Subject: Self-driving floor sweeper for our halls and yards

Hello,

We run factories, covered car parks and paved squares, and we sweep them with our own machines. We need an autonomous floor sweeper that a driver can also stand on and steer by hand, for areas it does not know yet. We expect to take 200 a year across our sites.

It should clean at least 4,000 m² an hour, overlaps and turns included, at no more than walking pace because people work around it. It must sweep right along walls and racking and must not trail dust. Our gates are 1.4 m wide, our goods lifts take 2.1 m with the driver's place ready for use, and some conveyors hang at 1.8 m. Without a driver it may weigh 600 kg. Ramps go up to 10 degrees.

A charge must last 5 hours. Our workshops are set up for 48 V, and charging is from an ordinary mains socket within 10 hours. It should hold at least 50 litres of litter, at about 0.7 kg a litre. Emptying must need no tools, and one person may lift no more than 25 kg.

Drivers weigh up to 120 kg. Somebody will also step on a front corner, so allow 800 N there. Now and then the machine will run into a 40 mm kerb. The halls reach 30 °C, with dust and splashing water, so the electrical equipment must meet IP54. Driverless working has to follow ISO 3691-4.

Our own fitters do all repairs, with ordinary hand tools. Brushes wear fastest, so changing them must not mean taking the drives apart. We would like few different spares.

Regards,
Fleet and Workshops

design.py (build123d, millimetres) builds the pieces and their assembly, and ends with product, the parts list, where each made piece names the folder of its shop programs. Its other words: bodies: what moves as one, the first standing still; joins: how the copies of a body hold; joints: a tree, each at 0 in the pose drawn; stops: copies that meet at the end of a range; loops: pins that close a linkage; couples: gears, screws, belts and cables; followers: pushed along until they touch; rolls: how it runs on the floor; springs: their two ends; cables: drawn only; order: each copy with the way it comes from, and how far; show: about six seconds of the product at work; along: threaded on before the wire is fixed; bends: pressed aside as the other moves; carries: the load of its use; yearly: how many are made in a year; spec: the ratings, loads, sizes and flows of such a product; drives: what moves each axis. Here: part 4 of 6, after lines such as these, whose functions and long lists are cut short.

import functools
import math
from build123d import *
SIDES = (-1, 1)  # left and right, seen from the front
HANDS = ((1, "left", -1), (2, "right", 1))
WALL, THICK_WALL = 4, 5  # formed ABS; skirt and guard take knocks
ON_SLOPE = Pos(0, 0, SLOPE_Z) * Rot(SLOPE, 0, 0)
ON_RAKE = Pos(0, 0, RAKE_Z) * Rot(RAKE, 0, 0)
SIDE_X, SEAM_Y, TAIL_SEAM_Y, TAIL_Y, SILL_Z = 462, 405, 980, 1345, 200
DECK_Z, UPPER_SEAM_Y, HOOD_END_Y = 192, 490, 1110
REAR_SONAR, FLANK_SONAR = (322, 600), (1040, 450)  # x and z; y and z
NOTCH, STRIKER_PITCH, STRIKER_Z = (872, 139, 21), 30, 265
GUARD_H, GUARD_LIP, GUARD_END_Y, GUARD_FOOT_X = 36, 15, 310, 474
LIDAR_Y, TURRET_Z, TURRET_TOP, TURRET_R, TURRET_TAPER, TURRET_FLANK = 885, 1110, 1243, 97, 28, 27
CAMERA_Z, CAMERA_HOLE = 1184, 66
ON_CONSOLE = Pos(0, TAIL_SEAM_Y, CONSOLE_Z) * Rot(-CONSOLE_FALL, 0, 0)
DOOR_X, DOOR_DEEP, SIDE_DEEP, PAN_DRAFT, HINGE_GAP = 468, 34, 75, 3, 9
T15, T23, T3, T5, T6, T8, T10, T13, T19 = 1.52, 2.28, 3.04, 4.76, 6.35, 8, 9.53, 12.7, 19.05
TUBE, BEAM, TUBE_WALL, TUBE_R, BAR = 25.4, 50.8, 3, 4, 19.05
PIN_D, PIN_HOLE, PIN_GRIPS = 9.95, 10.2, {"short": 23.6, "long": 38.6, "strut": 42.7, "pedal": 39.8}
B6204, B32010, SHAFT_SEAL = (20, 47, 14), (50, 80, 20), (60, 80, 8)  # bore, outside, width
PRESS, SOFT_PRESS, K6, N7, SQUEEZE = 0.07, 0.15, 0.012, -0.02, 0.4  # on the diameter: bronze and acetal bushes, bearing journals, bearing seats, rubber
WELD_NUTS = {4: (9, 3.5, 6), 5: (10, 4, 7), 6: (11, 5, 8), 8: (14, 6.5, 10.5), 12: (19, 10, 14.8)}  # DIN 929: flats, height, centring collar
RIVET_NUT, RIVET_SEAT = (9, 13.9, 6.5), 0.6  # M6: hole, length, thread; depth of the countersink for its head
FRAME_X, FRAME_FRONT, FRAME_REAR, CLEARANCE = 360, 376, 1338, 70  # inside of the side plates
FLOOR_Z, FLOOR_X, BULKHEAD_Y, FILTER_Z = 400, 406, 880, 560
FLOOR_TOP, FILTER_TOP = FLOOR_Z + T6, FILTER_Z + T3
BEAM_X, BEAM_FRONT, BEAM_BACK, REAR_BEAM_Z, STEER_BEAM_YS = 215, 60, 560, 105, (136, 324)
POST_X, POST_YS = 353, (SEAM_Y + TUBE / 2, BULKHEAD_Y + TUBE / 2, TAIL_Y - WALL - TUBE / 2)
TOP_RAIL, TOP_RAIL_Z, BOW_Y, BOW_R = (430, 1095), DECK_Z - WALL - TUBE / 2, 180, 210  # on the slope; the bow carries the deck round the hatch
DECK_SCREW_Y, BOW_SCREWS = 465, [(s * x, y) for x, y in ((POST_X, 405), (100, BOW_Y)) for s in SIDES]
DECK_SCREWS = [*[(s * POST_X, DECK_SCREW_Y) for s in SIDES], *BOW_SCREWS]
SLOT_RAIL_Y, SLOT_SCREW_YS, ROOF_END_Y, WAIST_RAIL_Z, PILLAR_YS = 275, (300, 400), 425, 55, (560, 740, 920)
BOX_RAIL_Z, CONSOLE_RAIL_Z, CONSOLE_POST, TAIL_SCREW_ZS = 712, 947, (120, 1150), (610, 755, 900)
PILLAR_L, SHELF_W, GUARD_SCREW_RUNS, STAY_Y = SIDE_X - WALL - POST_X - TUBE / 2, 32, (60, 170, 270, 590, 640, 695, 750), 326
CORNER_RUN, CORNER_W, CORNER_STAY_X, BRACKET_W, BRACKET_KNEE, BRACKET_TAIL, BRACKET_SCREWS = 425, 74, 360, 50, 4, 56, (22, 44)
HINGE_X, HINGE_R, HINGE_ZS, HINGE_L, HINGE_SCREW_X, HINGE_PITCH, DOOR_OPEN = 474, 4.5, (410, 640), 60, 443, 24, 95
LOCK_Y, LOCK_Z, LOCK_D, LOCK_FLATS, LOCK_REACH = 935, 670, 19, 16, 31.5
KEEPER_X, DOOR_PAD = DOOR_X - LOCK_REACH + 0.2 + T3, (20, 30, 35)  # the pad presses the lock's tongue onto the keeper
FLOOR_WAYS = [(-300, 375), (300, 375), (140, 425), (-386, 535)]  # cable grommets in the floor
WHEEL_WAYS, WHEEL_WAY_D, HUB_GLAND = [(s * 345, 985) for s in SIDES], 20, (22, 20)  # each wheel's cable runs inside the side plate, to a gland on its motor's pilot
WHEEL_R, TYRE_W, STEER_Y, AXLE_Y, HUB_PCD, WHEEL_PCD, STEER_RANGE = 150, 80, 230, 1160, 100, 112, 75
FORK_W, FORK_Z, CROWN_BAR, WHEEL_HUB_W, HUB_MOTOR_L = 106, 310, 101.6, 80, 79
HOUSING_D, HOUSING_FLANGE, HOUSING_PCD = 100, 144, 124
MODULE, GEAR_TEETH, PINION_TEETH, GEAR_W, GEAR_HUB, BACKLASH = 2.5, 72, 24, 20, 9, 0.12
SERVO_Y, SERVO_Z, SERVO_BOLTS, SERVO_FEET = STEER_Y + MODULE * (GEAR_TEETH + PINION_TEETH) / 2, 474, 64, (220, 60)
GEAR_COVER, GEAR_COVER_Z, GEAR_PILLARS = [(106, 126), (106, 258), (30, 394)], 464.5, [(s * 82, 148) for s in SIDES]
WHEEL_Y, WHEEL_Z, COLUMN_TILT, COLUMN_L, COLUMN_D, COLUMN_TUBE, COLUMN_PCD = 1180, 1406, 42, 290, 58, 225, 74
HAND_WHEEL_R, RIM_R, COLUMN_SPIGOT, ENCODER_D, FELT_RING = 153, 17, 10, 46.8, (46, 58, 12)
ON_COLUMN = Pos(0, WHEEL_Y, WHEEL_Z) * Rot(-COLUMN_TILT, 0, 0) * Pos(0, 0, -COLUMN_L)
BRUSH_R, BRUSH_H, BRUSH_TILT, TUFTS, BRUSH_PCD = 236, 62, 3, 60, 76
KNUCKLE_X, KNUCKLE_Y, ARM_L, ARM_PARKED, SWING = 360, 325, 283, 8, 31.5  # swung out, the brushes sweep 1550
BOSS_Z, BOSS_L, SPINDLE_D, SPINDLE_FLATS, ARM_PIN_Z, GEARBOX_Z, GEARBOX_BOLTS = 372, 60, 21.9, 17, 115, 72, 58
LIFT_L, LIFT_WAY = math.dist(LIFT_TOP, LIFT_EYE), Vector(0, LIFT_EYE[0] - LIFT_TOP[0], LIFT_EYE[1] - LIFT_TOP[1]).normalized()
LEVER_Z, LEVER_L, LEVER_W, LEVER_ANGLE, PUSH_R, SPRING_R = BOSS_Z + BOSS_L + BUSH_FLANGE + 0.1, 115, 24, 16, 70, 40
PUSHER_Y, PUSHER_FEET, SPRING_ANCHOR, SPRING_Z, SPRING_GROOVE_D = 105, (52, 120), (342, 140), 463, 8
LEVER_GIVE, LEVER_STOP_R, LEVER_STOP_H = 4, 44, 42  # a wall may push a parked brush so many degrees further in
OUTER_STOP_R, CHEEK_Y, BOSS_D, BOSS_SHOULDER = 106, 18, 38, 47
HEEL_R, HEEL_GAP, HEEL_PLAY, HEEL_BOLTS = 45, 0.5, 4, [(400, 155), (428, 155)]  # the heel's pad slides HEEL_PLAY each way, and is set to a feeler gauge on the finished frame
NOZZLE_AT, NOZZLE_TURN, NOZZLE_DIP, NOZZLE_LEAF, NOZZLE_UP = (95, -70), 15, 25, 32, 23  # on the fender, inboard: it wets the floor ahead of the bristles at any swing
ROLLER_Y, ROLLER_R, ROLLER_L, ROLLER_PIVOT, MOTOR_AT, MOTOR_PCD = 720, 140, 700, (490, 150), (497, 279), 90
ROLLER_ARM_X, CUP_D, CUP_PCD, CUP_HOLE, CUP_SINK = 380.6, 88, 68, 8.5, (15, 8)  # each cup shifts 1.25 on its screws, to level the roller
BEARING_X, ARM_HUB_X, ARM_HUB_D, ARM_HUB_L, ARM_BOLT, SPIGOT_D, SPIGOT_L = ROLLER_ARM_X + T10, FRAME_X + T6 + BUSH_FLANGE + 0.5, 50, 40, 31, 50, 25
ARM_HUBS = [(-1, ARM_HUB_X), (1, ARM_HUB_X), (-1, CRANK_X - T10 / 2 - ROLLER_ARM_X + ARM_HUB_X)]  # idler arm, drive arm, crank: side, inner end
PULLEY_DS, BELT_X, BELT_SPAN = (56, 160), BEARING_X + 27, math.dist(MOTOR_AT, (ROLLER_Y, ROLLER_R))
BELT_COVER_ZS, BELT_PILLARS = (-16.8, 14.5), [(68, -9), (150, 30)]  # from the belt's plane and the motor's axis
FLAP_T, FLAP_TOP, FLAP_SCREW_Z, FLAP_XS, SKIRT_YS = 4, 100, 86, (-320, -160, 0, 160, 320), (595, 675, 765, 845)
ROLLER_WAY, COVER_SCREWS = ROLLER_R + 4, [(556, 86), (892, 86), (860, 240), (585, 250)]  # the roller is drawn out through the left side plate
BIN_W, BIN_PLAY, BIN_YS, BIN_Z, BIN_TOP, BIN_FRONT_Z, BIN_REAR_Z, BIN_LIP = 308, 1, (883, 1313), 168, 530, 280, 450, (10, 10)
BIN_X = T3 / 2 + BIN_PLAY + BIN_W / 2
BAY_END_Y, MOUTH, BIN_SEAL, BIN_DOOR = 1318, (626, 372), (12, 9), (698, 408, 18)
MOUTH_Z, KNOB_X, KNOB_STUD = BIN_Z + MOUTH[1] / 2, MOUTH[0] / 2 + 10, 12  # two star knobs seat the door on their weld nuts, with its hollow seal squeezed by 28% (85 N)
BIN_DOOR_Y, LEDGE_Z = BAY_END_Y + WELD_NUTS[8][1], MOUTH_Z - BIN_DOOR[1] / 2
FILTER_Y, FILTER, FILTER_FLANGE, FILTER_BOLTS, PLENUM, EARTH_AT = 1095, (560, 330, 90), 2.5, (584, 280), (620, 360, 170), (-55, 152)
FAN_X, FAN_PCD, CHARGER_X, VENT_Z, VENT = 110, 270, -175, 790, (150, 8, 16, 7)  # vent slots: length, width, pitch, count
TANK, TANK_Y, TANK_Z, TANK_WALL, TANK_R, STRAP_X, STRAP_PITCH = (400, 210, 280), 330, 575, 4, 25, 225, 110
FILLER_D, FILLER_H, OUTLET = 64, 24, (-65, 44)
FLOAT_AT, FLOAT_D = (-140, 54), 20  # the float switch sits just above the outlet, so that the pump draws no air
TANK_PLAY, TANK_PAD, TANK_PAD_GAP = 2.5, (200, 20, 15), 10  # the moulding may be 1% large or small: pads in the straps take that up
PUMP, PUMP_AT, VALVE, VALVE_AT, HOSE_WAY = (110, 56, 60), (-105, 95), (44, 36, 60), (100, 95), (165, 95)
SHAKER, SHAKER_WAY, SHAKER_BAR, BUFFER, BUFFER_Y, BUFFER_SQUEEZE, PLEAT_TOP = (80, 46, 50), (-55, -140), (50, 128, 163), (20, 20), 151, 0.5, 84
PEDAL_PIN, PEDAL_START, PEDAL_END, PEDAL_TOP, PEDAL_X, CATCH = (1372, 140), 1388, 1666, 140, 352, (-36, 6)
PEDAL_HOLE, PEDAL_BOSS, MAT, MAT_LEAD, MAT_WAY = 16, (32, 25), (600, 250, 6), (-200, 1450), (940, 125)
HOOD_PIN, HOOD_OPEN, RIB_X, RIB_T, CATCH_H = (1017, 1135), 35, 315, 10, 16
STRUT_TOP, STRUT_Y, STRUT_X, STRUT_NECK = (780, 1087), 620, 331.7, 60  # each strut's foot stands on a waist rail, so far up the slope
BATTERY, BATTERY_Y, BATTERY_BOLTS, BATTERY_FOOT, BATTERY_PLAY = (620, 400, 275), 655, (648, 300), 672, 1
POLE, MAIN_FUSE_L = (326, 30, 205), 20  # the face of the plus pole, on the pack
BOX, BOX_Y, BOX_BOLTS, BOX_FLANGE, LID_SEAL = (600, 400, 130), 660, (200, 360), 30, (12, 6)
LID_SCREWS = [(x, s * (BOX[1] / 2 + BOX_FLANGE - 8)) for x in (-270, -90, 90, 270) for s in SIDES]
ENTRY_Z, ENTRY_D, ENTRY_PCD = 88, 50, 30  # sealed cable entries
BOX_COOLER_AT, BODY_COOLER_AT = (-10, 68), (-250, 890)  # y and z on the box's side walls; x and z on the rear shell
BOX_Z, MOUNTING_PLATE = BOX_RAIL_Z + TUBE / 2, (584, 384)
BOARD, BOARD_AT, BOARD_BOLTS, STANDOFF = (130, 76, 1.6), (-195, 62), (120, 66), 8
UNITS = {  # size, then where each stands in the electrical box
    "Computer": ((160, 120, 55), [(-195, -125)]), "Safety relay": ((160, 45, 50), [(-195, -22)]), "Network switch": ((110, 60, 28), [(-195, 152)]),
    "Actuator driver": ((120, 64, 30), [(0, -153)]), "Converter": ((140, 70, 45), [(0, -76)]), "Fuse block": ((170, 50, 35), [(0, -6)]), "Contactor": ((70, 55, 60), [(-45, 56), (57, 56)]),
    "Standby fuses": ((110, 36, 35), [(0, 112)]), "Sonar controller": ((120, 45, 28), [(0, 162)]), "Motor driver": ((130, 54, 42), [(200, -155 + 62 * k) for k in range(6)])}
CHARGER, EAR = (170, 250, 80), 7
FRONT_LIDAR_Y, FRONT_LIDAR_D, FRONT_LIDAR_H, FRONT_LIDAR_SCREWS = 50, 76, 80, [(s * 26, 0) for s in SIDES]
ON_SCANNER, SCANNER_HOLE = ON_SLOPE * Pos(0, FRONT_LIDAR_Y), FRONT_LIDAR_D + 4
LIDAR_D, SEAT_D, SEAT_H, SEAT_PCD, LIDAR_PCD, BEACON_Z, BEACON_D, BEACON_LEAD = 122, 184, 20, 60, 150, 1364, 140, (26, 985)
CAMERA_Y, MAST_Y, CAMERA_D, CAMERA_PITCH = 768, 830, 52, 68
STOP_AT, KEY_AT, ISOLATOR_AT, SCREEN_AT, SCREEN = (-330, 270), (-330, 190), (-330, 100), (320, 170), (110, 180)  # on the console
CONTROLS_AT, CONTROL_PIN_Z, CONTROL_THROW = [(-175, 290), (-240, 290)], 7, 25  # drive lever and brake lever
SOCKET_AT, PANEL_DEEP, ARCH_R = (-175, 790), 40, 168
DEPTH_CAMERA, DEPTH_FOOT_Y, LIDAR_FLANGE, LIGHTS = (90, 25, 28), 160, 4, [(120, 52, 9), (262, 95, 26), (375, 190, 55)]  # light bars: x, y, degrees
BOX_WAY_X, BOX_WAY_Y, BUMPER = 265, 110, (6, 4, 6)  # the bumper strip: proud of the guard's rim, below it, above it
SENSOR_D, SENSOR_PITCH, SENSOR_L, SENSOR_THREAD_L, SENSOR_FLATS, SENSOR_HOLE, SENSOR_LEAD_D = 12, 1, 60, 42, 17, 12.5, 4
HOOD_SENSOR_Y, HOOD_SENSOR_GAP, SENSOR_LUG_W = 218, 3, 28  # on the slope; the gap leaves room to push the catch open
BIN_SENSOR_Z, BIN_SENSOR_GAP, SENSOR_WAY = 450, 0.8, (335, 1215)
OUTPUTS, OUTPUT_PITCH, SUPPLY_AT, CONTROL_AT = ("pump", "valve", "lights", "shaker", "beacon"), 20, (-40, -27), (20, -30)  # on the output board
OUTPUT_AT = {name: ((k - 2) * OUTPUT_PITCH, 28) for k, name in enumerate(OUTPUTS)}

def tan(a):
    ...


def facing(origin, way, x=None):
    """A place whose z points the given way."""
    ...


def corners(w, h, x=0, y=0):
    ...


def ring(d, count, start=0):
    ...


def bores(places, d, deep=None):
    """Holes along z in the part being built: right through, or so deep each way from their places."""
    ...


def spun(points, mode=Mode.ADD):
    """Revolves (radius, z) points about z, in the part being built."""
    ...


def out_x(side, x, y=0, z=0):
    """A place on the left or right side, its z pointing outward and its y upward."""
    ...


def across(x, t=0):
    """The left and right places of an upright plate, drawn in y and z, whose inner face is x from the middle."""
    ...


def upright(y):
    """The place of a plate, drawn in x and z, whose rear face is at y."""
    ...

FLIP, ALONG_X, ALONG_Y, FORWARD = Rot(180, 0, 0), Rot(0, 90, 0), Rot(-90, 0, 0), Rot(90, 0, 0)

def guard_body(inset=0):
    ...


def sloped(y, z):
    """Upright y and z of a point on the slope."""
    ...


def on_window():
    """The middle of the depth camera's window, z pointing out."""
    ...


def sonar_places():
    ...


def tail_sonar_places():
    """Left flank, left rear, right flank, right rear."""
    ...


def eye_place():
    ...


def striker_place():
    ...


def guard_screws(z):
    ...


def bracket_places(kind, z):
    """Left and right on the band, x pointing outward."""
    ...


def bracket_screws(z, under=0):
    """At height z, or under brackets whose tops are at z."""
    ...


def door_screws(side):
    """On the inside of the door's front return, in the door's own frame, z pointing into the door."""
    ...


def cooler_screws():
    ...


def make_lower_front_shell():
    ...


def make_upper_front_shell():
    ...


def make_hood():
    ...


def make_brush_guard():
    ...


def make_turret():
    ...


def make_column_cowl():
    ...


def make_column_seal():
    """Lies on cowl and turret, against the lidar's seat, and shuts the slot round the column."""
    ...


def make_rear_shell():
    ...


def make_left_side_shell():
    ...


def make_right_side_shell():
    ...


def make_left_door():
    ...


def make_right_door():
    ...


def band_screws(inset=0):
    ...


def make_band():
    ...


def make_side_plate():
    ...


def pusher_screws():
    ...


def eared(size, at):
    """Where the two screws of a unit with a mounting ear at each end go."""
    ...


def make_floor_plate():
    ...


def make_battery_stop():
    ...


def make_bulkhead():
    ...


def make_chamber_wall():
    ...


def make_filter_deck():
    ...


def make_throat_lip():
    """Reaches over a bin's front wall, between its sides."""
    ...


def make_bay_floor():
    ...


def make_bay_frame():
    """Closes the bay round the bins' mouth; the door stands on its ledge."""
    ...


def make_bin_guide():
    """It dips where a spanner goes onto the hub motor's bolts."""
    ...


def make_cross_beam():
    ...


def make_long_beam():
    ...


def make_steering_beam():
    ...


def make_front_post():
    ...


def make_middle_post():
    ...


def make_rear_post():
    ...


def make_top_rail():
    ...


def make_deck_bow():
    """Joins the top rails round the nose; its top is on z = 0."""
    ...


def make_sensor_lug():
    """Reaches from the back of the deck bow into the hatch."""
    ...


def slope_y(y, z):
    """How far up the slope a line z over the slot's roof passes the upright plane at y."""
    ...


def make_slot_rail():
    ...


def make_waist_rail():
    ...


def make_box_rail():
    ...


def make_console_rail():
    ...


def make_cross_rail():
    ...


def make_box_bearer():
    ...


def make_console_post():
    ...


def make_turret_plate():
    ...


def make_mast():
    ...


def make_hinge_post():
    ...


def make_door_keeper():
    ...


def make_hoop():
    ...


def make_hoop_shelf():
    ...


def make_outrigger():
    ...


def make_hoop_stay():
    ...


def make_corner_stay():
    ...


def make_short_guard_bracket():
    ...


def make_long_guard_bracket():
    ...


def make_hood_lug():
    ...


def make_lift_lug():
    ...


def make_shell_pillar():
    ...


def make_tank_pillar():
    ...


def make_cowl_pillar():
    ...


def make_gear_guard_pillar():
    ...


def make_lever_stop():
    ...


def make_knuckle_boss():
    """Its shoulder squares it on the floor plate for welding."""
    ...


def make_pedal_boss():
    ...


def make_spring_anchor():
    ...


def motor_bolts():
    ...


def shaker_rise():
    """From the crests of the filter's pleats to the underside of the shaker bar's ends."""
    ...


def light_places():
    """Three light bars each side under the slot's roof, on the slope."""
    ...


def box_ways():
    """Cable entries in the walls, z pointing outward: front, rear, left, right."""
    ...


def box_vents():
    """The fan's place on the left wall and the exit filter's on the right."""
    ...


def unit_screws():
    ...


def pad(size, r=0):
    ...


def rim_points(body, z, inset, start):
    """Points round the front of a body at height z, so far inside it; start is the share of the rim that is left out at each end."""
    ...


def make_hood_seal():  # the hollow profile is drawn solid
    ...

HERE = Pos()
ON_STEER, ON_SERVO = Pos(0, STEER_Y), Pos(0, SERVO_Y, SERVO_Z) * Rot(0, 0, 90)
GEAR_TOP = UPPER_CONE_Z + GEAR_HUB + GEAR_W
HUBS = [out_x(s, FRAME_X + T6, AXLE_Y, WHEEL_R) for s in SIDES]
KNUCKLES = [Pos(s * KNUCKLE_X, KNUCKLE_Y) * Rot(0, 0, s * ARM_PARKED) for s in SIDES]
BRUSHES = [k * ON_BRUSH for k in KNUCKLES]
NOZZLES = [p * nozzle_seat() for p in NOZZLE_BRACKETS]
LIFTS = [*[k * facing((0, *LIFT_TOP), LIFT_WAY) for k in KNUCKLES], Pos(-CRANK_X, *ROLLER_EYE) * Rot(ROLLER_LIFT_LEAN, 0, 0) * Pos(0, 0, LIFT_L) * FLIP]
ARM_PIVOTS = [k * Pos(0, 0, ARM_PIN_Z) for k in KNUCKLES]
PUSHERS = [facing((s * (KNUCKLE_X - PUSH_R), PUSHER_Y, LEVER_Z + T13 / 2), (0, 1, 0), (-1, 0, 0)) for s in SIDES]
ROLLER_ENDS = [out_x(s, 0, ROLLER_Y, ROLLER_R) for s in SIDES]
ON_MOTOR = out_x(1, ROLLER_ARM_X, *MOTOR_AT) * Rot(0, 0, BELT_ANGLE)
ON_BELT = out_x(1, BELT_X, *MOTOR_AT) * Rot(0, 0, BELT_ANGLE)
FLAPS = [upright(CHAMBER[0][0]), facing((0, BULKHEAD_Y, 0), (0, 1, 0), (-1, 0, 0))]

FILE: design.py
ON_FILTER, ON_PLENUM = Pos(0, FILTER_Y, FILTER_Z - FILTER_FLANGE), Pos(0, FILTER_Y, FILTER_TOP + PLENUM[2])
ON_SHAKER, ON_EARTH = ON_FILTER * Pos(0, 0, PLEAT_TOP + T3) * Rot(0, 0, 90), ON_PLENUM * Pos(EARTH_AT) * Rot(0, 0, 180)
HUB_SCREWS = [facing((s * (x + ARM_BOLT), ROLLER_PIVOT[0] + ARM_HUB_D / 2, ROLLER_PIVOT[1]), (0, -1, 0)) for s, x in ARM_HUBS]
LEVER_STOPS = [(Pos(KNUCKLE_X, KNUCKLE_Y) * Rot(0, 0, turn - LEVER_ANGLE) * Pos(-r, side * (LEVER_W + BAR) / 2)).position for turn, r, side in ((-LEVER_GIVE, LEVER_STOP_R, 1), (SWING, OUTER_STOP_R, -1))]
BINS, ON_BIN_DOOR = [Pos(s * BIN_X, 0) for s in SIDES], facing((0, BIN_DOOR_Y, MOUTH_Z), (0, 1, 0))
ON_TANK, ON_BOX = Pos(0, TANK_Y, TANK_Z), Pos(0, BOX_Y, BOX_Z)
ON_FLOAT = ON_TANK * upright(-TANK[1] / 2) * Pos(FLOAT_AT)
TANK_PADS = [Pos(0, 0, TANK[2] + TANK_PAD_GAP) * FLIP, *[facing((s * (TANK[0] / 2 + TANK_PAD_GAP), 0, TANK[2] / 2), (-s, 0, 0), (0, 0, 1)) for s in SIDES]]  # in each strap
IN_BOX, ON_FLOOR = ON_BOX * Pos(0, 0, T23 + T6), Pos(0, 0, FLOOR_TOP)
ON_BATTERY, SONARS = ON_FLOOR * Pos(0, BATTERY_Y), [*[ON_SLOPE * p for p in sonar_places()], *tail_sonar_places()]
BATTERY_STOPS = [ON_BATTERY * Rot(0, 0, turn) * upright(-size / 2 - BATTERY_PLAY) for turn, size in ((0, BATTERY[1]), (180, BATTERY[1]), (-90, BATTERY_FOOT))]
CONTROLS = [ON_CONSOLE * Pos(p) for p in CONTROLS_AT]
ON_HOOP, ON_SEAT = ON_RAKE * Pos(0, 0, GUARD_H), Pos(0, LIDAR_Y, TURRET_TOP)
ON_BACK = facing((0, TAIL_Y, 0), (0, 1, 0), (-1, 0, 0))
ON_SOCKET = ON_BACK * Pos(-SOCKET_AT[0], SOCKET_AT[1])
COOLERS, ON_EXIT = [ON_BOX * box_vents()[0], ON_BACK * Pos(-BODY_COOLER_AT[0], BODY_COOLER_AT[1])], ON_BOX * box_vents()[1]
HINGES = [Pos(s * HINGE_X, SEAM_Y + HINGE_GAP / 2, z) * Rot(0, 90 - 90 * s, 0) for s in SIDES for z in HINGE_ZS]
LOCKS = [facing((s * DOOR_X, LOCK_Y, LOCK_Z), (s, 0, 0), (0, -1, 0)) for s in SIDES]
KNOBS = [ON_BIN_DOOR * Pos(s * KNOB_X, 0, T23) for s in SIDES]
STRUT_FOOT = sloped(STRUT_Y, WAIST_RAIL_Z)
STRUTS = [facing((s * STRUT_X, *STRUT_FOOT), (Vector(0, *STRUT_TOP) - Vector(0, *STRUT_FOOT)).normalized()) for s in SIDES]
ON_CATCH = out_x(1, FRAME_X + T6 + WELD_NUTS[12][1], PEDAL_PIN[0] + CATCH[0], PEDAL_PIN[1] + CATCH[1])
ON_STRIKER, ON_WINDOW = ON_SLOPE * striker_place(), ON_SLOPE * on_window()
SENSORS = [ON_SLOPE * Pos(0, HOOD_SENSOR_Y, DECK_Z + CATCH_H - HOOD_SENSOR_GAP), facing((KNOB_X, BIN_DOOR_Y - BIN_SENSOR_GAP, BIN_SENSOR_Z), (0, 1, 0))]  # hood, bin door
SENSOR_SEATS = [ON_SLOPE * Pos(0, HOOD_SENSOR_Y, DECK_Z - WALL - TUBE_R - T3), facing((KNOB_X, BAY_END_Y - T3, BIN_SENSOR_Z), (0, 1, 0), (0, 0, 1))]
ON_CAMERA, ON_FRONT_LIDAR = upright(MAST_Y) * Pos(0, CAMERA_Z), ON_SCANNER * FLIP
ON_BUMPER, ON_EYE, ON_OUTLET = ON_RAKE * Pos(0, min(p.Y for p in rim_points(guard_body(), 0, THICK_WALL, 0)), -BUMPER[1] / 2), ON_SLOPE * eye_place(), ON_TANK * upright(-TANK[1] / 2) * Pos(OUTLET)
SHELL_PILLARS = [out_x(s, POST_X + TUBE / 2, *sloped(y, WAIST_RAIL_Z)) for s in SIDES for y in PILLAR_YS]
COWL_PILLARS = [(s * CONSOLE_POST[0], CONSOLE_POST[1] - 60) for s in SIDES]


def at(place, points, z=0, turn=HERE):
    """Places at these points of a place's plane, z above it."""
    return [place * Pos(p[0], p[1], z) * turn for p in points]


def lifted(places, z, turn=HERE):
    return [p * Pos(0, 0, z) * turn for p in places]


def both(y, z, turn=HERE, x=POST_X, on=HERE):
    return [on * Pos(s * x, y, z) * turn for s in SIDES]


def pinned(places, wide):
    """Pins along the x of these places, through a stack so wide."""
    return [p * ALONG_X * Pos(0, 0, -wide / 2 - 3) for p in places]


# Pins, screws and washers by what they fasten: (piece, places)
FASTENERS = {
    "arm pivot": ("Long pin", pinned(ARM_PIVOTS, TUBE + 2 * T6)),
    "lift top": ("Long pin", pinned(LIFTS, TUBE + 2 * T6)),
    "lift eye": ("Short pin", pinned(lifted(LIFTS, LIFT_L), 23)),
    "hood": ("Short pin", [out_x(s, RIB_X - T6 - 3.3, *HOOD_PIN) for s in SIDES]),
    "strut top": ("Short pin", [out_x(s, RIB_X - 3, *STRUT_TOP) for s in SIDES]),
    "strut foot": ("Strut pin", [out_x(s, POST_X + TUBE / 2 + 3, *STRUT_FOOT) * FLIP for s in SIDES]),
    "pedal": ("Pedal pin", [facing((s * (FRAME_X + T6 + PEDAL_BOSS[1] + 3), *PEDAL_PIN), (-s, 0, 0), (0, 0, 1)) for s in SIDES]),
    "steering housing": ("Cap screw M8x30", at(ON_STEER, ring(HOUSING_PCD, 6), FLOOR_TOP + 12)),
    "servo": ("Button screw M6x16", at(ON_SERVO, corners(SERVO_BOLTS, SERVO_BOLTS), -T5, FLIP)),
    "gear guard": ("Button screw M6x16", at(Pos(0, 0, GEAR_COVER_Z), GEAR_PILLARS)),
    "servo bracket": ("Cap screw M6x12", at(ON_FLOOR, corners(*SERVO_FEET, 0, SERVO_Y), T5)),
    "battery": ("Bolt M8x20", at(ON_BATTERY, corners(*BATTERY_BOLTS), 5)),
    "hub motor": ("Bolt M10x20", [p for hub in HUBS for p in at(hub, ring(HUB_PCD, 4, 45), -T6, FLIP)]),
    "rear wheel": ("Bolt M10x20", [p for hub in HUBS for p in at(hub, ring(WHEEL_PCD, 5), HUB_MOTOR_L + 5)]),
    "gearmotor": ("Button screw M6x16", [p for brush in BRUSHES for p in at(brush, corners(GEARBOX_BOLTS, GEARBOX_BOLTS), GEARBOX_Z - T5, FLIP)]),
    "brush": ("Cap screw M8x20", [p for brush in BRUSHES for p in at(brush, ring(BRUSH_PCD, 3), BRUSH_H - 22, FLIP)]),
    "swing actuator": ("Cap screw M6x12", at(ON_FLOOR, pusher_screws(), 5)),
    "heel pad": ("Bolt M8x25", [out_x(s, FRAME_X - T6, *p) * FLIP for s in SIDES for p in HEEL_BOLTS]),
    "roller motor": ("Bolt M8x25", at(ON_MOTOR, motor_bolts(), T10)),
    "bearing cup": ("Cap screw M6x20", [p for end in ROLLER_ENDS for p in at(end * Rot(0, 0, 180 * (end is ROLLER_ENDS[0])), ring(CUP_PCD, 3), BEARING_X + B6204[2] + 3 - CUP_SINK[1])]),
    "pinion end": ("End washer", [ON_SERVO * Pos(0, 0, GEAR_TOP - GEAR_W - SERVO_Z) * FLIP]),
    "lever end": ("End washer", lifted(KNUCKLES, LEVER_Z + T13)),
    "brush end": ("End washer", lifted(BRUSHES, BRUSH_H - 30, FLIP)),
    "roller end": ("End washer", [ROLLER_ENDS[0] * Pos(0, 0, BEARING_X + B6204[2]), ROLLER_ENDS[1] * Pos(0, 0, BELT_X + 8)]),
    "motor end": ("End washer", [out_x(1, BELT_X + 8, *MOTOR_AT)]),
    "belt guard": ("Button screw M6x16", at(ON_BELT, BELT_PILLARS, BELT_COVER_ZS[1])),
    "arm hub": ("Shoulder screw", HUB_SCREWS),
    "front flap": ("Button screw M6x16", at(FLAPS[0], [(x, FLAP_SCREW_Z) for x in FLAP_XS], FLAP_T + T23)),
    "rear flap": ("Button screw M6x16", at(FLAPS[1], [(x, FLAP_SCREW_Z) for x in FLAP_XS], FLAP_T + T23)),
    "side flap": ("Button screw M6x16", [out_x(s, FRAME_X + T6 + T15 + FLAP_T + T3, y, FLAP_SCREW_Z) for s in SIDES for y in SKIRT_YS]),
    "roller cover": ("Button screw M6x10", [out_x(s, FRAME_X + T6 + T15, *p) for s in SIDES for p in COVER_SCREWS]),
    "filter": ("Thumb screw", at(ON_FILTER, corners(*FILTER_BOLTS), 0, FLIP)),
    "bin door": ("Star knob", KNOBS),
    "shaker bar": ("Button screw M6x8", at(ON_SHAKER, [(s * BUFFER_Y, 0) for s in SIDES], shaker_rise() - T3, FLIP)),
    "buffer": ("Button screw M6x8", at(ON_PLENUM, [(0, s * BUFFER_Y) for s in SIDES])),
    "shaker": ("Cap screw M4x6", at(ON_SHAKER, eared(SHAKER, (0, 0)), 3)),
    "fan": ("Button screw M5x12", at(ON_PLENUM * Pos(FAN_X, 0), ring(FAN_PCD, 4, 45), 4)),
    "earth": ("Nut M5", [ON_EARTH * Pos(0, 0, 1.6)]),
    "charger": ("Button screw M4x10", at(ON_PLENUM, eared(CHARGER, (CHARGER_X, 0)), 3)),
    "water": ("Cap screw M4x8", at(ON_FLOOR, eared(PUMP, PUMP_AT) + eared(VALVE, VALVE_AT), 3)),
    "tank": ("Button screw M6x16", at(ON_TANK, corners(2 * STRAP_X, STRAP_PITCH), T15)),
    "box": ("Button screw M6x25", at(IN_BOX, corners(*BOX_BOLTS))),
    "units": ("Cap screw M4x8", at(IN_BOX, unit_screws(), 3)),
    "box cooler": ("Button screw M4x10", [p for vent in (COOLERS[0], ON_EXIT) for p in at(vent, cooler_screws(), -T23, FLIP)]),
    "body cooler": ("Button screw M4x10", at(COOLERS[1], cooler_screws(), -WALL, FLIP)),
    "board": ("Cap screw M3x6", at(IN_BOX, corners(*BOARD_BOLTS, *BOARD_AT), STANDOFF + BOARD[2])),
    "lid": ("Button screw M5x8", at(ON_BOX, LID_SCREWS, BOX[2] + WELD_NUTS[5][1] + T15)),
    "column": ("Cap screw M6x20", at(ON_COLUMN, ring(COLUMN_PCD, 4, 45), 8)),
    "camera": ("Cap screw M4x8", at(ON_CAMERA, [(s * CAMERA_PITCH / 2, 0) for s in SIDES], 3)),
    "lidar seat": ("Button screw M6x25", at(ON_SEAT, ring(SEAT_PCD, 3, -90), SEAT_H - 9)),
    "top lidar": ("Cap screw M5x16", [*at(ON_SEAT, ring(LIDAR_PCD, 3, 90)[:1], SEAT_H + LIDAR_FLANGE + T3), *at(ON_SEAT, ring(LIDAR_PCD, 3, 90)[1:], SEAT_H + LIDAR_FLANGE)]),
    "beacon": ("Button screw M4x10", at(Pos(0, LIDAR_Y, BEACON_Z - T3), [(0, s * 28) for s in SIDES], 0, FLIP)),
    "front lidar": ("Button screw M4x10", at(ON_SCANNER, FRONT_LIDAR_SCREWS, T3)),
    "depth camera": ("Cap screw M4x8", at(ON_WINDOW, [(s * 22.5, 0) for s in SIDES], -WALL - DEPTH_CAMERA[2] - T3, FLIP)),
    "depth bracket": ("Cap screw M3x6", at(ON_SLOPE, [(s * 20, DEPTH_FOOT_Y) for s in SIDES], 2 * T3)),
    "guard": ("Button screw M6x16", [ON_RAKE * p * FLIP for p in guard_screws(GUARD_H - THICK_WALL)]),
    "guard bracket": ("Button screw M6x20", [ON_RAKE * p * FLIP for p in bracket_screws(GUARD_H - THICK_WALL, 1)]),
    "band": ("Button screw M6x10", [ON_HOOP * p for p in band_screws()]),
    "slot roof": ("Button screw M6x25", [p for y in SLOT_SCREW_YS for p in both(y, T3, on=ON_SLOPE)]),
    "upper shell": ("Button screw M6x25", at(ON_SLOPE, DECK_SCREWS, DECK_Z)),
    "side shell": ("Button screw M6x16", lifted(SHELL_PILLARS, PILLAR_L + WALL)),
    "cowl": ("Button screw M6x16", at(Pos(0, 0, TURRET_TOP), COWL_PILLARS)),
    "rear shell": ("Button screw M6x25", at(ON_BACK, [(s * POST_X, z) for s in SIDES for z in TAIL_SCREW_ZS])),
    "door": ("Button screw M4x10", [out_x(s, DOOR_X) * p * Pos(0, 0, T23) for s in SIDES for p in door_screws(s)]),
    "hinge": ("Button screw M4x10", [upright(SEAM_Y - T6) * Pos(s * HINGE_SCREW_X, z + k * HINGE_PITCH / 2) for s in SIDES for z in HINGE_ZS for k in SIDES]),
    "striker": ("Button screw M5x12", at(ON_STRIKER, [(s * STRIKER_PITCH / 2, 0) for s in SIDES], -0.05))}
# The nuts of these screws: (piece, how far under the screw's head it bears, the copies that it is welded or riveted to)
NUTTED = {
    "steering housing": ("Nut M8", 12 + T6), "heel pad": ("Nut M8", 2 * T6), "arm hub": ("Nut M6", 0), "striker": ("Nut M5", WALL + 0.25 + T15),
    "front flap": ("Weld nut M6", T23 + FLAP_T + T3, "Chamber wall-1"), "rear flap": ("Weld nut M6", T23 + FLAP_T + T5, "Bulkhead-1"),
    "side flap": ("Weld nut M6", T3 + FLAP_T + T15, "Roller cover-1", "Roller cover-2"),
    "column": ("Weld nut M6", 8 + T5, "Mast-1"), "lidar seat": ("Weld nut M6", SEAT_H - 9 + WALL + T5, "Mast-1"),
    "filter": ("Weld nut M5", FILTER_FLANGE + T3, "Filter deck-1"), "fan": ("Weld nut M5", 4 + T23, "Filter cover-1"), "bin door": ("Weld nut M8", T23 + WELD_NUTS[8][1], "Bay frame-1"),
    "charger": ("Weld nut M4", 3 + T23, "Filter cover-1"), "lid": ("Weld nut M5", T15 + WELD_NUTS[5][1], "Electrical box-1"), "battery": ("Weld nut M8", 5 + T6, "Floor plate-1"),
    "box": ("Rivet nut", T6 + T23 + RIVET_SEAT, "Box bearer-1", "Box bearer-2", "Box bearer-1", "Box bearer-2"),
    "slot roof": ("Rivet nut", T3 + THICK_WALL + RIVET_SEAT, "Slot rail-1", "Slot rail-2", "Slot rail-1", "Slot rail-2"),
    "upper shell": ("Rivet nut", WALL + RIVET_SEAT, "Top rail-1", "Top rail-2", *["Deck bow-1"] * len(BOW_SCREWS)),
    "rear shell": ("Rivet nut", WALL + RIVET_SEAT, "Rear post-2", "Rear post-1")}
WASHERS = {"battery": "Washer M8", "roller motor": "Washer M8", "heel pad": "Washer M8", "bearing cup": "Washer M6", "servo bracket": "Washer M6"}
for use, (piece, places) in list(FASTENERS.items()):
    if use in NUTTED:
        FASTENERS[use + " nut"] = (NUTTED[use][0], lifted(places, -NUTTED[use][1], HERE if NUTTED[use][0] == "Rivet nut" or use in ("lid", "bin door") else FLIP))
    if piece == "End washer":
        FASTENERS[use + " screw"] = ("Locking screw", lifted(places, 3))
    if use in WASHERS or use.endswith(("guard", "shell", "cowl")):  # plastics take a large washer
        FASTENERS[use], FASTENERS[use + " washer"] = (piece, lifted(places, 1.6)), (WASHERS.get(use, "Large washer"), places)
    if piece.endswith(" pin"):
        FASTENERS[use + " clip"] = ("Pedal clip" if use == "pedal" else "Clip", lifted(places, 3.05 + PIN_GRIPS[piece.split()[0].lower()]))


def fitted(piece):
    return [p for name, places in FASTENERS.values() if name == piece for p in places]


def placed(piece, places):
    return [place * piece for place in places]


def point(place, *local):
    return [round(v, 3) for v in (place * Pos(*local or (0, 0, 0))).position]


def way(place, local=(0, 0, 1)):
    return [round(v, 6) for v in (place * Pos(local)).position - place.position]


# ---------------------------------------------------------------- Cables and hoses
def cable(d, finish, *route):
    """A cable through corner points, bent at four diameters; a body's name in the route holds for the points after it."""
    stations, body = [], "frame"
    for item in route:
        if isinstance(item, str):
            body = item
        else:
            stations.append((body, Vector(item)))
    legs = [b - a for (_, a), (_, b) in zip(stations, stations[1:])]
    cuts = [0, *[4 * d * tan(a.get_angle(b) / 2) + 1 for a, b in zip(legs, legs[1:])], 0]
    room = [min(1, (leg.length - 1) / (a + b or 1)) for leg, a, b in zip(legs, cuts, cuts[1:])]
    through = [(*stations[0], legs[0])]
    for k, (body, corner) in enumerate(stations[1:-1]):
        a, b, cut = legs[k].normalized(), legs[k + 1].normalized(), cuts[k + 1] * min(room[k:k + 2])
        middle = [(body, corner + (b - a).normalized() * cut * tan(a.get_angle(b) / 4), a + b)] if a.get_angle(b) > 50 else []
        through += [(body, corner - a * cut, a), *middle, (body, corner + b * cut, b)]
    through.append((*stations[-1], legs[-1]))
    return {"d": d, "finish": finish, "through": [[body, [round(v, 2) for v in p], [round(v, 4) for v in heading.normalized()]] for body, p, heading in through]}


def socket(name, x, k=0):
    size, places = UNITS[name]
    return Vector(point(IN_BOX, places[k][0] + x, places[k][1], size[2]))


def terminal(x, y):
    return Vector(point(IN_BOX * Pos(BOARD_AT), x, y, STANDOFF + BOARD[2]))


def link(d, finish, a, b):
    """From one socket in the electrical box to another."""
    top = max(a.Z, b.Z) + 4 * d + 3
    return cable(d, finish, a, (a.X, a.Y, top), (b.X, b.Y, top), b)


def entry_holes(leads):
    """Where each lead passes its entry: evenly gapped round a circle."""
    sizes = [d for d, *_ in leads]
    gap = (math.pi * ENTRY_PCD - sum(sizes)) / len(sizes)
    return [ring(ENTRY_PCD, 1, math.degrees((sum(sizes[:k]) + k * gap + d / 2) * 2 / ENTRY_PCD))[0] for k, d in enumerate(sizes)]


def cable_entry(name):
    """A sealing plug for the electrical box, which grips each of its cables."""
    leads, r = HARNESSES[name][1], (ENTRY_D + SQUEEZE) / 2
    with BuildPart() as entry:
        spun([(0, -T23 - 2), (r + 2, -T23 - 2), (r + 2, -T23), (r, -T23), (r, 0), (r + 3, 0), (r + 3, 4), (0, 4)])
        for (d, *_), hole in zip(leads, entry_holes(leads)):
            bores([hole], d)
    return entry.part


def harness(place, trunk, leads):
    """Cables that leave the electrical box side by side through one entry and follow its trunk; a lead is (d, finish, socket, the rest of its route)."""
    cables, mouth = [], ON_BOX * place
    for (d, finish, start, *route), (u, v) in zip(leads, entry_holes(leads)):
        inside = point(mouth, u, v, -4 * d - 8)
        cables.append(cable(d, finish, start, (start.X, start.Y, max(inside[2], start.Z + 4.6 * d + 2)), inside, *[point(mouth, u, y + v, z + v) for y, z in trunk], *route))
    return cables


def sonar_lead(j, *route):
    return (3, GREY, socket("Sonar controller", 6 * j - 42), *route, point(SONARS[j], 0, 0, -50), point(SONARS[j], 0, 0, -20))


def tail_sonar_leads(k, s):
    return [sonar_lead(2 * k + 2, (s * 400, 960, 780)), sonar_lead(2 * k + 3, (s * REAR_SONAR[0], 970, 780))]


def sensor_lead(k, x, *route):
    return (SENSOR_LEAD_D, GREY, socket("Safety relay", x), *route, point(SENSORS[k], 0, 0, -SENSOR_L - 45), point(SENSORS[k], 0, 0, -SENSOR_L))


def scanner_lead(d, finish, start, dy):
    return (d, finish, start, point(ON_SLOPE, -245, 220 + dy, 25), *[point(ON_SCANNER, x, y + dy, z) for x, y, z in ((-80, 10, 26), (0, 0, 26), (0, 0, 0))])


def side_leads(k, hand, s):
    """Side brush motor, its two actuators, two ultrasonic transducers and the light bars of one side."""
    knuckle, motor, lift, (x, y) = KNUCKLES[k - 1], BRUSHES[k - 1] * Pos(-s * 43, 149, GEARBOX_Z + 31), LIFTS[k - 1], FLOOR_WAYS[k - 1]
    down = lambda dy: [(x, y + dy, 490), (x, y + dy, 350), f"{hand} knuckle"]
    light, pusher = ON_SLOPE * light_places()[3 * k - 1], PUSHERS[k - 1]
    low = [(6, BLACK, socket("Motor driver", 36, 2 - k), *down(4), point(knuckle, -s * 60, -20, 200), point(knuckle, -s * 43, -55, 170), f"{hand} arm", point(motor, 0, 40, 0), point(motor)),
           (5, GREY, socket("Actuator driver", s * 40), *down(-4), point(knuckle, -s * 54, 32, 210), point(knuckle, -s * 56, -60, 190), f"{hand} lift case", point(lift, -s * 56, 37, 33), point(lift, -s * 18, 37, 33)),
           (5, GREY, socket("Actuator driver", s * 28), point(pusher, 0, 100, 135), point(pusher, 0, 37, 135), point(pusher, 0, 37, 92))]
    high = [sonar_lead(j, point(ON_SLOPE, s * (250 + 4 * j), 230, 50)) for j in (2 * k - 2, 2 * k - 1)]
    return [*low, *high, (3, BLACK, terminal(*OUTPUT_AT["lights"]) + Vector(0, s * 2), point(ON_SLOPE, s * 280, 240, 24), point(light, 0, 0, -24), point(light))]


def brush_hose(k, hand, s):
    """From the valve, through the floor and round the front wheel to the knuckle, then along the arm to its nozzle."""
    down = [(x, HOSE_WAY[1] + s * 4.2, z) for x, z in ((VALVE_AT[0] + VALVE[0] / 2, HOSE_Z), (HOSE_WAY[0], HOSE_Z), (HOSE_WAY[0], 325 - 5 * s))]
    across_nose, x = [(-180, HOSE_WAY[1], 325)] * (s < 0), -s * NOZZLE_AT[0]
    return cable(8, HOSE, *down, *across_nose, (s * 290, 297, 320), f"{hand} knuckle", point(KNUCKLES[k - 1], -s * 75, 0, 130),
                 f"{hand} arm", point(BRUSHES[k - 1], x, 200, GEARBOX_Z + 36), point(NOZZLES[k - 1], 0, 0, 38), point(NOZZLES[k - 1], 0, 0, 20))


def from_console(at, dx=0, deep=PANEL_DEEP):
    return [(math.copysign(BOX_WAY_X, at[0]) + dx, 925, 980), point(ON_CONSOLE, at[0] + dx, at[1], -deep - 70), point(ON_CONSOLE, at[0] + dx, at[1], -deep)]


def wheel_lead(k):
    grommets, hub = WHEEL_WAYS[k - 1], HUBS[k - 1]
    return (12, ORANGE, socket("Motor driver", -42, 6 - k), (*grommets, 770), (*grommets, 110), point(hub, 0, 0, -90), point(hub, 0, 0, -HUB_GLAND[1]))


BLACK, RED, GREY, BLUE, ORANGE, EARTH, HOSE = "black rubber", "red plastic", "grey plastic", "blue plastic", "orange plastic", "#8fb020 plastic", "#b8d4dc plastic"
WAYS, FRONT_TRUNK = box_ways(), [(0, 68), (-120, 68)]
PLUS, MINUS = (Vector(point(ON_BATTERY, POLE[0] + x, s * POLE[1], POLE[2])) for x, s in ((MAIN_FUSE_L, 1), (0, -1)))
CHARGER_TOP, HOSE_Z = Vector(point(ON_PLENUM, CHARGER_X, 0, CHARGER[2])), FLOOR_TOP + 38
# Cables are tied to the frame beside each grommet, and hoses have ear clamps on their tails; ties, clamps and plugs are left out
HARNESSES = {  # for each entry: its trunk and its leads
    "Front left entry": (FRONT_TRUNK, [
        *side_leads(*HANDS[0]),
        (8, ORANGE, socket("Motor driver", 36, 2), point(ON_SERVO, 62, BOX_WAY_X, 36), point(ON_SERVO, 62, 184, 36)),
        (4, BLACK, terminal(*OUTPUT_AT["pump"]), (-255, 400, 530), (-245, PUMP_AT[1], 520), (-245, PUMP_AT[1], HOSE_Z), (PUMP_AT[0] - PUMP[0] / 2, PUMP_AT[1], HOSE_Z)),
        (3, BLACK, terminal(*OUTPUT_AT["valve"]), (-255, 400, 536), (-250, 190, 536), (VALVE_AT[0], 190, 536), (*VALVE_AT, 510), (*VALVE_AT, FLOOR_TOP + VALVE[2])),
        (3, GREY, socket("Safety relay", -54), (-255, 400, 541), (-250, 186, 541), (HOSE_WAY[0] + 8, 186, 541), (HOSE_WAY[0] + 8, HOSE_WAY[1], 500), (HOSE_WAY[0] + 8, HOSE_WAY[1], 310),
         point(ON_BUMPER, 0, 100, 0), point(ON_BUMPER)),
        scanner_lead(5, BLUE, socket("Network switch", -32), -2.5), scanner_lead(4, GREY, socket("Safety relay", -46), 3),
        (4, BLACK, socket("Computer", -10), point(ON_SLOPE, -245, 230, 70), point(ON_WINDOW, -90, 0, -20), point(ON_WINDOW, 2 - DEPTH_CAMERA[0] / 2, 0, -20)),
        (3, GREY, socket("Computer", -18), point(ON_SLOPE, -240, 240, 90), point(ON_EYE, 0, 0, -36), point(ON_EYE, 0, 0, -16))]),

    "Front right entry": (FRONT_TRUNK, [
        *side_leads(*HANDS[1]), sensor_lead(0, -62, point(ON_SLOPE, 240, 240, 100)),
        (12, ORANGE, socket("Motor driver", 36, 3), (BOX_WAY_X, 410, 530), (*FLOOR_WAYS[2], 490), (*FLOOR_WAYS[2], 340), "roller arms", (105, *MOTOR_AT), point(ON_MOTOR, 0, 0, -200))]),
    "Rear left entry": ([(0, 68)], [
        (10, RED, socket("Contactor", -18), *from_console(ISOLATOR_AT, 5)),
        (5, GREY, socket("Safety relay", -38), *from_console(STOP_AT, -4)), (5, GREY, socket("Safety relay", -30), *from_console(KEY_AT, 4)),
        (3, GREY, socket("Safety relay", -22), *from_console(CONTROLS_AT[0], 6)), *[(4, GREY, socket("Computer", -50 - 8 * k), *from_console(p)) for k, p in enumerate(CONTROLS_AT)],
        *tail_sonar_leads(1, -1), wheel_lead(1), (3, RED, socket("Converter", 10), point(COOLERS[1], 0, 12, -70), point(COOLERS[1], 0, 12, 0)),
        (4, GREY, socket("Safety relay", -14), (-260, 1000, 850), CHARGER_TOP + Vector(-60, 0, 30), CHARGER_TOP + Vector(-60, 0, 0)),
        (11, BLACK, socket("Standby fuses", -34), (-250, 1000, 860), CHARGER_TOP + Vector(-40, 0, 50), CHARGER_TOP + Vector(-40, 0, 0))]),
    "Rear middle entry": ([(0, 80)], [
        (6, BLUE, socket("Network switch", 32), (-12, 935, 1135), (0, LIDAR_Y, 1205), (0, LIDAR_Y, TURRET_TOP + SEAT_H)),
        (5, BLUE, socket("Network switch", 18), (0, 928, 1125), (0, MAST_Y + 35, CAMERA_Z), (0, MAST_Y, CAMERA_Z)),
        (4, GREY, socket("Computer", -38), point(ON_COLUMN, 0, 0, -60), point(ON_COLUMN, 0, 0, -COLUMN_SPIGOT - 16)),
        (3, BLACK, terminal(*OUTPUT_AT["beacon"]), (16, 945, 1135), (80, 960, 1140), (80, BEACON_LEAD[1], 1228), (*BEACON_LEAD, 1228), (*BEACON_LEAD, 1290),
         (BEACON_LEAD[0], 958, 1290), (BEACON_LEAD[0], 958, BEACON_Z - 6), (BEACON_LEAD[0], 950, BEACON_Z + 8)),
        (5, BLACK, terminal(*OUTPUT_AT["shaker"]), *[point(ON_PLENUM, *SHAKER_WAY, z) for z in (70, -50)], point(ON_SHAKER, -75, 0, 27), point(ON_SHAKER, -SHAKER[0] / 2, 0, 27))]),
    "Rear right entry": ([(0, 68)], [
        *[(d, finish, start, point(ON_PLENUM, FAN_X, -100, z), point(ON_PLENUM, FAN_X, -50, z))
          for d, finish, start, z in ((7, BLACK, socket("Fuse block", 48), 150), (4, BLUE, socket("Motor driver", 12, 5), 135))],
        (6, BLACK, socket("Computer", -28), *from_console(SCREEN_AT, 0, 30)), *tail_sonar_leads(2, 1), wheel_lead(2),
        sensor_lead(1, 0, (*SENSOR_WAY, 790), (*SENSOR_WAY, FILTER_Z - 25))]),
    "Left entry": ([(0, 86), (-120, 86)], [
        (5, GREY, socket("Actuator driver", -16), (*FLOOR_WAYS[3], 470), (*FLOOR_WAYS[3], 365), "roller lift case", point(LIFTS[2], -96, 37, 33), point(LIFTS[2], -18, 37, 33)),
        (4, GREY, socket("Safety relay", -6), (-390, 790, 580), (-390, MAT_WAY[0], 340), (-390, *MAT_WAY), (-255, *MAT_WAY), (-265, 1250, PEDAL_PIN[1]), (-300, *PEDAL_PIN),
         "pedal", (MAT_LEAD[0], *PEDAL_PIN), (MAT_LEAD[0], PEDAL_PIN[0], 100), (*MAT_LEAD, 100), (*MAT_LEAD, PEDAL_TOP))]),  # it twists along the pedal's axis
    "Right entry": ([(0, 86), (-110, 86)], [(10, BLACK, socket("Fuse block", 64), MINUS + Vector(62, 0), MINUS)])}
# Rails
#   Mains, 10 A, only while charging: fused inlet to the charger; the inlet's earth goes to a stud of its own on the frame.
#   48 V, 125 A (25 mm2): main fuse on the plus pole, isolator, two contactors in series, fuse block; the standby fuses hang on the first contactor's input. Minus goes to the bars of both blocks.
#   Standby fuses, two-core leads: converter 15 A (2.5 mm2), charger 40 A (6 mm2).
#   Fuse block, two-core leads: roller and each wheel 30 A (4 mm2), steering and fan 15 A (1.5 mm2), each side brush 7.5 A (0.75 mm2).
#   24 V, 20 A: converter to computer, safety relay, sonar controller, network switch, output board, both cooling fans and, through the safety relay, the actuator driver and the wheels' brakes.
# Safety relay: it tells the computer the key's position and its other inputs by CAN.
#   Outputs: each contactor's coil, with its mirror contact read back before every start; a lead to each wheel's driver for safe torque off, safely limited speed and the brake's supply.
#   Emergency stop: stop button (2 NC), bumper strip, and the charger's interlock, which is open while the cord is in. The motors brake; after 0.5 s both contactors drop and the spring brakes close.
#   Hood or bin door open (four cores to each sensor: 24 V, 0 V, two outputs): the same stop, and the actuator driver loses its supply at once. Shutting them starts nothing until the key is turned again.
#   Working stop: the motors brake, and at rest or after the ramp's time the relay takes off only the wheels' torque and brake supply. Contactors, steering, brushes and fan stay on.
#     Manual: drive lever at neutral or nobody on the mat; 1 m/s2, up to 2 with the brake lever; 1.5 s.
#     Automatic: anything over 100 high in the front lidar's field, which ends 1.1 m ahead of the guard; 2.5 m/s2, so 0.3 m from 1 m/s; 0.5 s. No start with someone on the mat.
#   Safely limited speed, 0.3 m/s (ISO 3691-4), in automatic: in reverse, in tight turns and for the first 0.8 m after a stop, until the field has passed over the floor ahead.
# Loads
#   Motor drivers 1 to 6 (40 A peak, CAN): right brush, left brush, steering servo, roller, right wheel, left wheel; one hybrid cable each for phases, encoder and brake.
#   Actuator driver (5 A a channel): two lifts, two swings and the roller's lift, with their end switches. Fan: its own driver, last on the CAN line; it stops while the filter is shaken.
#   Output board (2 A a channel): pump, water valve, light bars, filter shaker, beacon. The pump's lead has four cores: two go on to the tank's float switch.
#   Network switch, with 24 V in the cable: top lidar, front lidar, camera. Sonar controller (CAN): four transducers in front, one on each flank and two behind.
#   Computer: depth camera, docking sensor, wheel encoder, screen, drive lever (speed, forward and back) and brake lever (the motors brake, then the spring brakes close).
#     It stops the sweeping when the float switch drops. In manual it stops the machine for anything lower than 2.1 m with a free way under it, within 3 m ahead of the top lidar.
#     It must remember such things, because nearer than 1.8 m the lidar sees under a 1.8 m conveyor.
CABLES = [
    *[lead for place, (trunk, leads) in zip(WAYS, HARNESSES.values()) for lead in harness(place, trunk, leads)],
    cable(10, RED, PLUS, PLUS + Vector(70, 0), (PLUS.X + 70, 965, 790), (300, 965, 905), (-200, 965, 905), *from_console(ISOLATOR_AT, -5)[1:]),
    link(10, RED, socket("Contactor", 18), socket("Contactor", -18, 1)), link(10, RED, socket("Contactor", 18, 1), socket("Fuse block", -64)),
    link(10, RED, socket("Contactor", -7), socket("Standby fuses", 36)),
    link(10, BLACK, socket("Fuse block", -50), socket("Standby fuses", -18)), link(8, BLACK, socket("Standby fuses", 16), socket("Converter", 50)),
    *[link(5, GREY, socket("Safety relay", 47 + 6 * k), socket("Contactor", 6, k)) for k in range(2)],  # coils and mirror contacts
    *[link(5, GREY, socket("Safety relay", 59 + 6 * k), socket("Motor driver", 36, 4 + k)) for k in range(2)],  # safe torque off, safe speed and brake supply
    cable(3, RED, socket("Converter", 0), socket("Converter", 0) + Vector(0, 0, 44), point(COOLERS[0], 0, 12, -60), point(COOLERS[0], 0, 12, 0)),
    *[link(d, BLACK, socket("Fuse block", 13 * k - 32), socket("Motor driver", -20, k)) for k, d in enumerate((6, 6, 7, 10, 10, 10))],
    *[link(6, RED, socket("Converter", 10 * k - 50), end)
      for k, end in enumerate([socket("Computer", 62), socket("Safety relay", 18), socket("Network switch", 4), terminal(*SUPPLY_AT), socket("Sonar controller", 40)])],
    link(6, RED, socket("Safety relay", 6), socket("Actuator driver", -4)), link(5, BLUE, socket("Computer", 0), socket("Network switch", -16)), link(4, GREY, socket("Computer", 12), terminal(*CONTROL_AT)),
    link(4, BLUE, socket("Computer", 28), socket("Safety relay", 30)), link(4, BLUE, socket("Safety relay", 40), socket("Sonar controller", 20)),
    link(4, BLUE, socket("Computer", 44), socket("Actuator driver", 6)), link(4, BLUE, socket("Actuator driver", 16), socket("Motor driver", 0)),
    *[link(4, BLUE, socket("Motor driver", 12, k), socket("Motor driver", 0, k + 1)) for k in range(5)],
    cable(8, BLACK, *[point(ON_SOCKET, 0, *p) for p in ((0, -PANEL_DEEP), (0, -90), (75, -90))], CHARGER_TOP + Vector(40, 0, 52), CHARGER_TOP + Vector(40, 0, 0)),
    cable(3.5, EARTH, point(ON_SOCKET, 0, -9, -PANEL_DEEP), point(ON_SOCKET, 0, -9, -68), point(ON_EARTH, 60, 0, 2.8), point(ON_EARTH, 11.3, 0, 2.8)),
    *[cable(3, BLACK, *[point(ON_SLOPE * light_places()[j + i], 0, 2 * i - 1, z) for i, z in ((0, 0), (0, -18), (1, -18), (1, 0))]) for j in (0, 1, 3, 4)],
    cable(3, GREY, (PUMP_AT[0] - PUMP[0] / 2, PUMP_AT[1] + 10, HOSE_Z), (PUMP_AT[0] - PUMP[0] / 2 - 22, PUMP_AT[1] + 10, HOSE_Z), point(ON_FLOAT, 0, 0, 50), point(ON_FLOAT, 0, 0, 16)),
    # Water: tank, pump, valve, nozzles
    cable(10, HOSE, point(ON_OUTLET, 0, 0, 20), point(ON_OUTLET, 0, 0, 62), point(ON_OUTLET, 0, -65, 62), (OUTLET[0], PUMP_AT[1], 500), (OUTLET[0], PUMP_AT[1], FLOOR_TOP + PUMP[2])),
    cable(10, HOSE, (PUMP_AT[0] + PUMP[0] / 2, PUMP_AT[1], HOSE_Z), (VALVE_AT[0] - VALVE[0] / 2, VALVE_AT[1], HOSE_Z)),
    *[brush_hose(*hand) for hand in HANDS]]


if __name__ == "__main__":
    assembly = Compound(children=[
        make_lower_front_shell(),  # Lower front shell-1
        ON_SLOPE * make_upper_front_shell(),  # Upper front shell-1
        ON_SLOPE * make_hood(),  # Hood-1
        ON_SLOPE * Pos(0, 0, DECK_Z) * make_hood_seal(),  # Hood seal-1
        ON_RAKE * make_brush_guard(),  # Brush guard-1
        ON_HOOP * make_band(),  # Band-1
        make_turret(),  # Turret-1
        make_column_cowl(),  # Column cowl-1
        Pos(0, 0, TURRET_TOP) * make_column_seal(),  # Column seal-1
        make_rear_shell(),  # Rear shell-1
        out_x(-1, SIDE_X) * make_left_side_shell(),  # Left side shell-1
        out_x(1, SIDE_X) * make_right_side_shell(),  # Right side shell-1
        out_x(-1, DOOR_X) * make_left_door(),  # Left door-1
        out_x(1, DOOR_X) * make_right_door(),  # Right door-1
        *placed(make_side_plate(), across(FRAME_X, T6)),  # Side plate
        Pos(0, 0, FLOOR_Z) * make_floor_plate(),  # Floor plate-1
        upright(BULKHEAD_Y) * make_bulkhead(),  # Bulkhead-1
        make_chamber_wall(),  # Chamber wall-1
        Pos(0, 0, FILTER_Z) * make_filter_deck(),  # Filter deck-1
        *placed(make_throat_lip(), BINS),  # Throat lip
        Pos(0, 0, BIN_Z - T23) * make_bay_floor(),  # Bay floor-1
        make_bay_frame(),  # Bay frame-1
        *placed(make_bin_guide(), [Pos(2 * k * BIN_X - T3 / 2, 0, BIN_Z) * Plane.YZ.location for k in (-1, 0, 1)]),  # Bin guide
        *placed(make_cross_beam(), [Pos(-FRAME_X, y, z) * ALONG_X for y, z in ((BEAM_BACK + BEAM / 2, FLOOR_Z - BEAM / 2), (FRAME_REAR - BEAM / 2, REAR_BEAM_Z))]),  # Cross beam
        *placed(make_long_beam(), both(BEAM_FRONT, FLOOR_Z - BEAM / 2, ALONG_Y, BEAM_X)),  # Long beam
        *placed(make_steering_beam(), [Pos(BEAM / 2 - BEAM_X, y, FLOOR_Z - BEAM / 2) * ALONG_X for y in STEER_BEAM_YS]),  # Steering beam
        *placed(make_front_post(), both(POST_YS[0], FLOOR_TOP)),  # Front post
        *placed(make_middle_post(), both(POST_YS[1], FILTER_TOP)),  # Middle post
        *placed(make_rear_post(), both(POST_YS[2], FILTER_TOP)),  # Rear post
        *placed(make_top_rail(), both(TOP_RAIL[0], TOP_RAIL_Z, ALONG_Y, on=ON_SLOPE)),  # Top rail
        ON_SLOPE * Pos(0, 0, DECK_Z - WALL) * make_deck_bow(),  # Deck bow-1
        SENSOR_SEATS[0] * make_sensor_lug(),  # Sensor lug-1
        *placed(make_slot_rail(), both(SLOT_RAIL_Y, -THICK_WALL - TUBE / 2, ALONG_Y, on=ON_SLOPE)),  # Slot rail
        *placed(make_waist_rail(), both(slope_y(SEAM_Y + TUBE, WAIST_RAIL_Z), WAIST_RAIL_Z, ALONG_Y, on=ON_SLOPE)),  # Waist rail
        *placed(make_box_rail(), both(SEAM_Y + TUBE, BOX_RAIL_Z, ALONG_Y)),  # Box rail
        *placed(make_box_bearer(), [Pos(TUBE / 2 - POST_X, BOX_Y + s * BOX_BOLTS[1] / 2, BOX_RAIL_Z) * ALONG_X for s in SIDES]),  # Box bearer
        *placed(make_console_rail(), both(BULKHEAD_Y + TUBE, CONSOLE_RAIL_Z, ALONG_Y)),  # Console rail
        *placed(make_cross_rail(), [Pos(TUBE / 2 - POST_X, y, z) * ALONG_X for y, z in ((CONSOLE_POST[1], CONSOLE_RAIL_Z), (POST_YS[1], TURRET_Z - T5 - TUBE / 2))]),  # Cross rail
        *placed(make_console_post(), both(CONSOLE_POST[1], CONSOLE_RAIL_Z + TUBE / 2, x=CONSOLE_POST[0])),  # Console post
        Pos(0, 0, TURRET_Z - T5) * make_turret_plate(),  # Turret plate-1
        make_mast(),  # Mast-1
        *placed(make_hinge_post(), [upright(SEAM_Y - T6) * Rot(0, 180, 0), upright(SEAM_Y)]),  # Hinge post
        *placed(make_door_keeper(), [Pos(0, 0, LOCK_Z) * Rot(0, a, 0) for a in (180, 0)]),  # Door keeper
        *placed(pad(DOOR_PAD), [out_x(s, KEEPER_X, LOCK_Y - 35, LOCK_Z) for s in SIDES]),  # Door pad
        ON_HOOP * make_hoop(),  # Hoop-1
        ON_HOOP * make_hoop_shelf(),  # Hoop shelf-1
        *placed(make_outrigger(), across(BEAM_X + BEAM / 2 - T6, T6)),  # Outrigger
        *placed(make_hoop_stay(), [upright(STAY_Y - T6) * Rot(0, 180, 0), upright(STAY_Y)]),  # Hoop stay
        *placed(make_corner_stay(), across(CORNER_STAY_X, T6)),  # Corner stay
        *placed(make_short_guard_bracket(), [ON_HOOP * p for p in bracket_places("short", -THICK_WALL)]),  # Short guard bracket
        *placed(make_long_guard_bracket(), [ON_HOOP * p for p in bracket_places("long", -THICK_WALL)]),  # Long guard bracket
        *placed(make_hood_lug(), [p * Pos(HOOD_PIN) for x in (RIB_X - 0.3 - T6, RIB_X + RIB_T + 0.3) for p in across(x, T6)]),  # Hood lug
        *placed(make_lift_lug(), [Pos(LIFTS[2].position) * p * Rot(0, 0, 180) for p in across(TUBE / 2, T6)]),  # Lift lug
        *placed(make_battery_stop(), BATTERY_STOPS),  # Battery stop
        *placed(make_pedal_boss(), [out_x(s, FRAME_X + T6, *PEDAL_PIN) for s in SIDES]),  # Pedal boss
        *placed(make_shell_pillar(), SHELL_PILLARS),  # Shell pillar
        *placed(make_tank_pillar(), at(ON_FLOOR, corners(2 * STRAP_X, STRAP_PITCH, 0, TANK_Y))),  # Tank pillar
        *placed(make_cowl_pillar(), at(Pos(0, 0, TURRET_Z), COWL_PILLARS)),  # Cowl pillar
        *placed(make_knuckle_boss(), lifted(KNUCKLES, BOSS_Z)),  # Knuckle boss
        *placed(make_spring_anchor(), both(SPRING_ANCHOR[1], FLOOR_TOP, x=SPRING_ANCHOR[0])),  # Spring anchor
        *placed(make_lever_stop(), [p for stop in LEVER_STOPS for p in both(stop.Y, FLOOR_TOP, x=stop.X)]),  # Lever stop
        *placed(make_gear_guard_pillar(), at(ON_FLOOR, GEAR_PILLARS)),  # Gear guard pillar
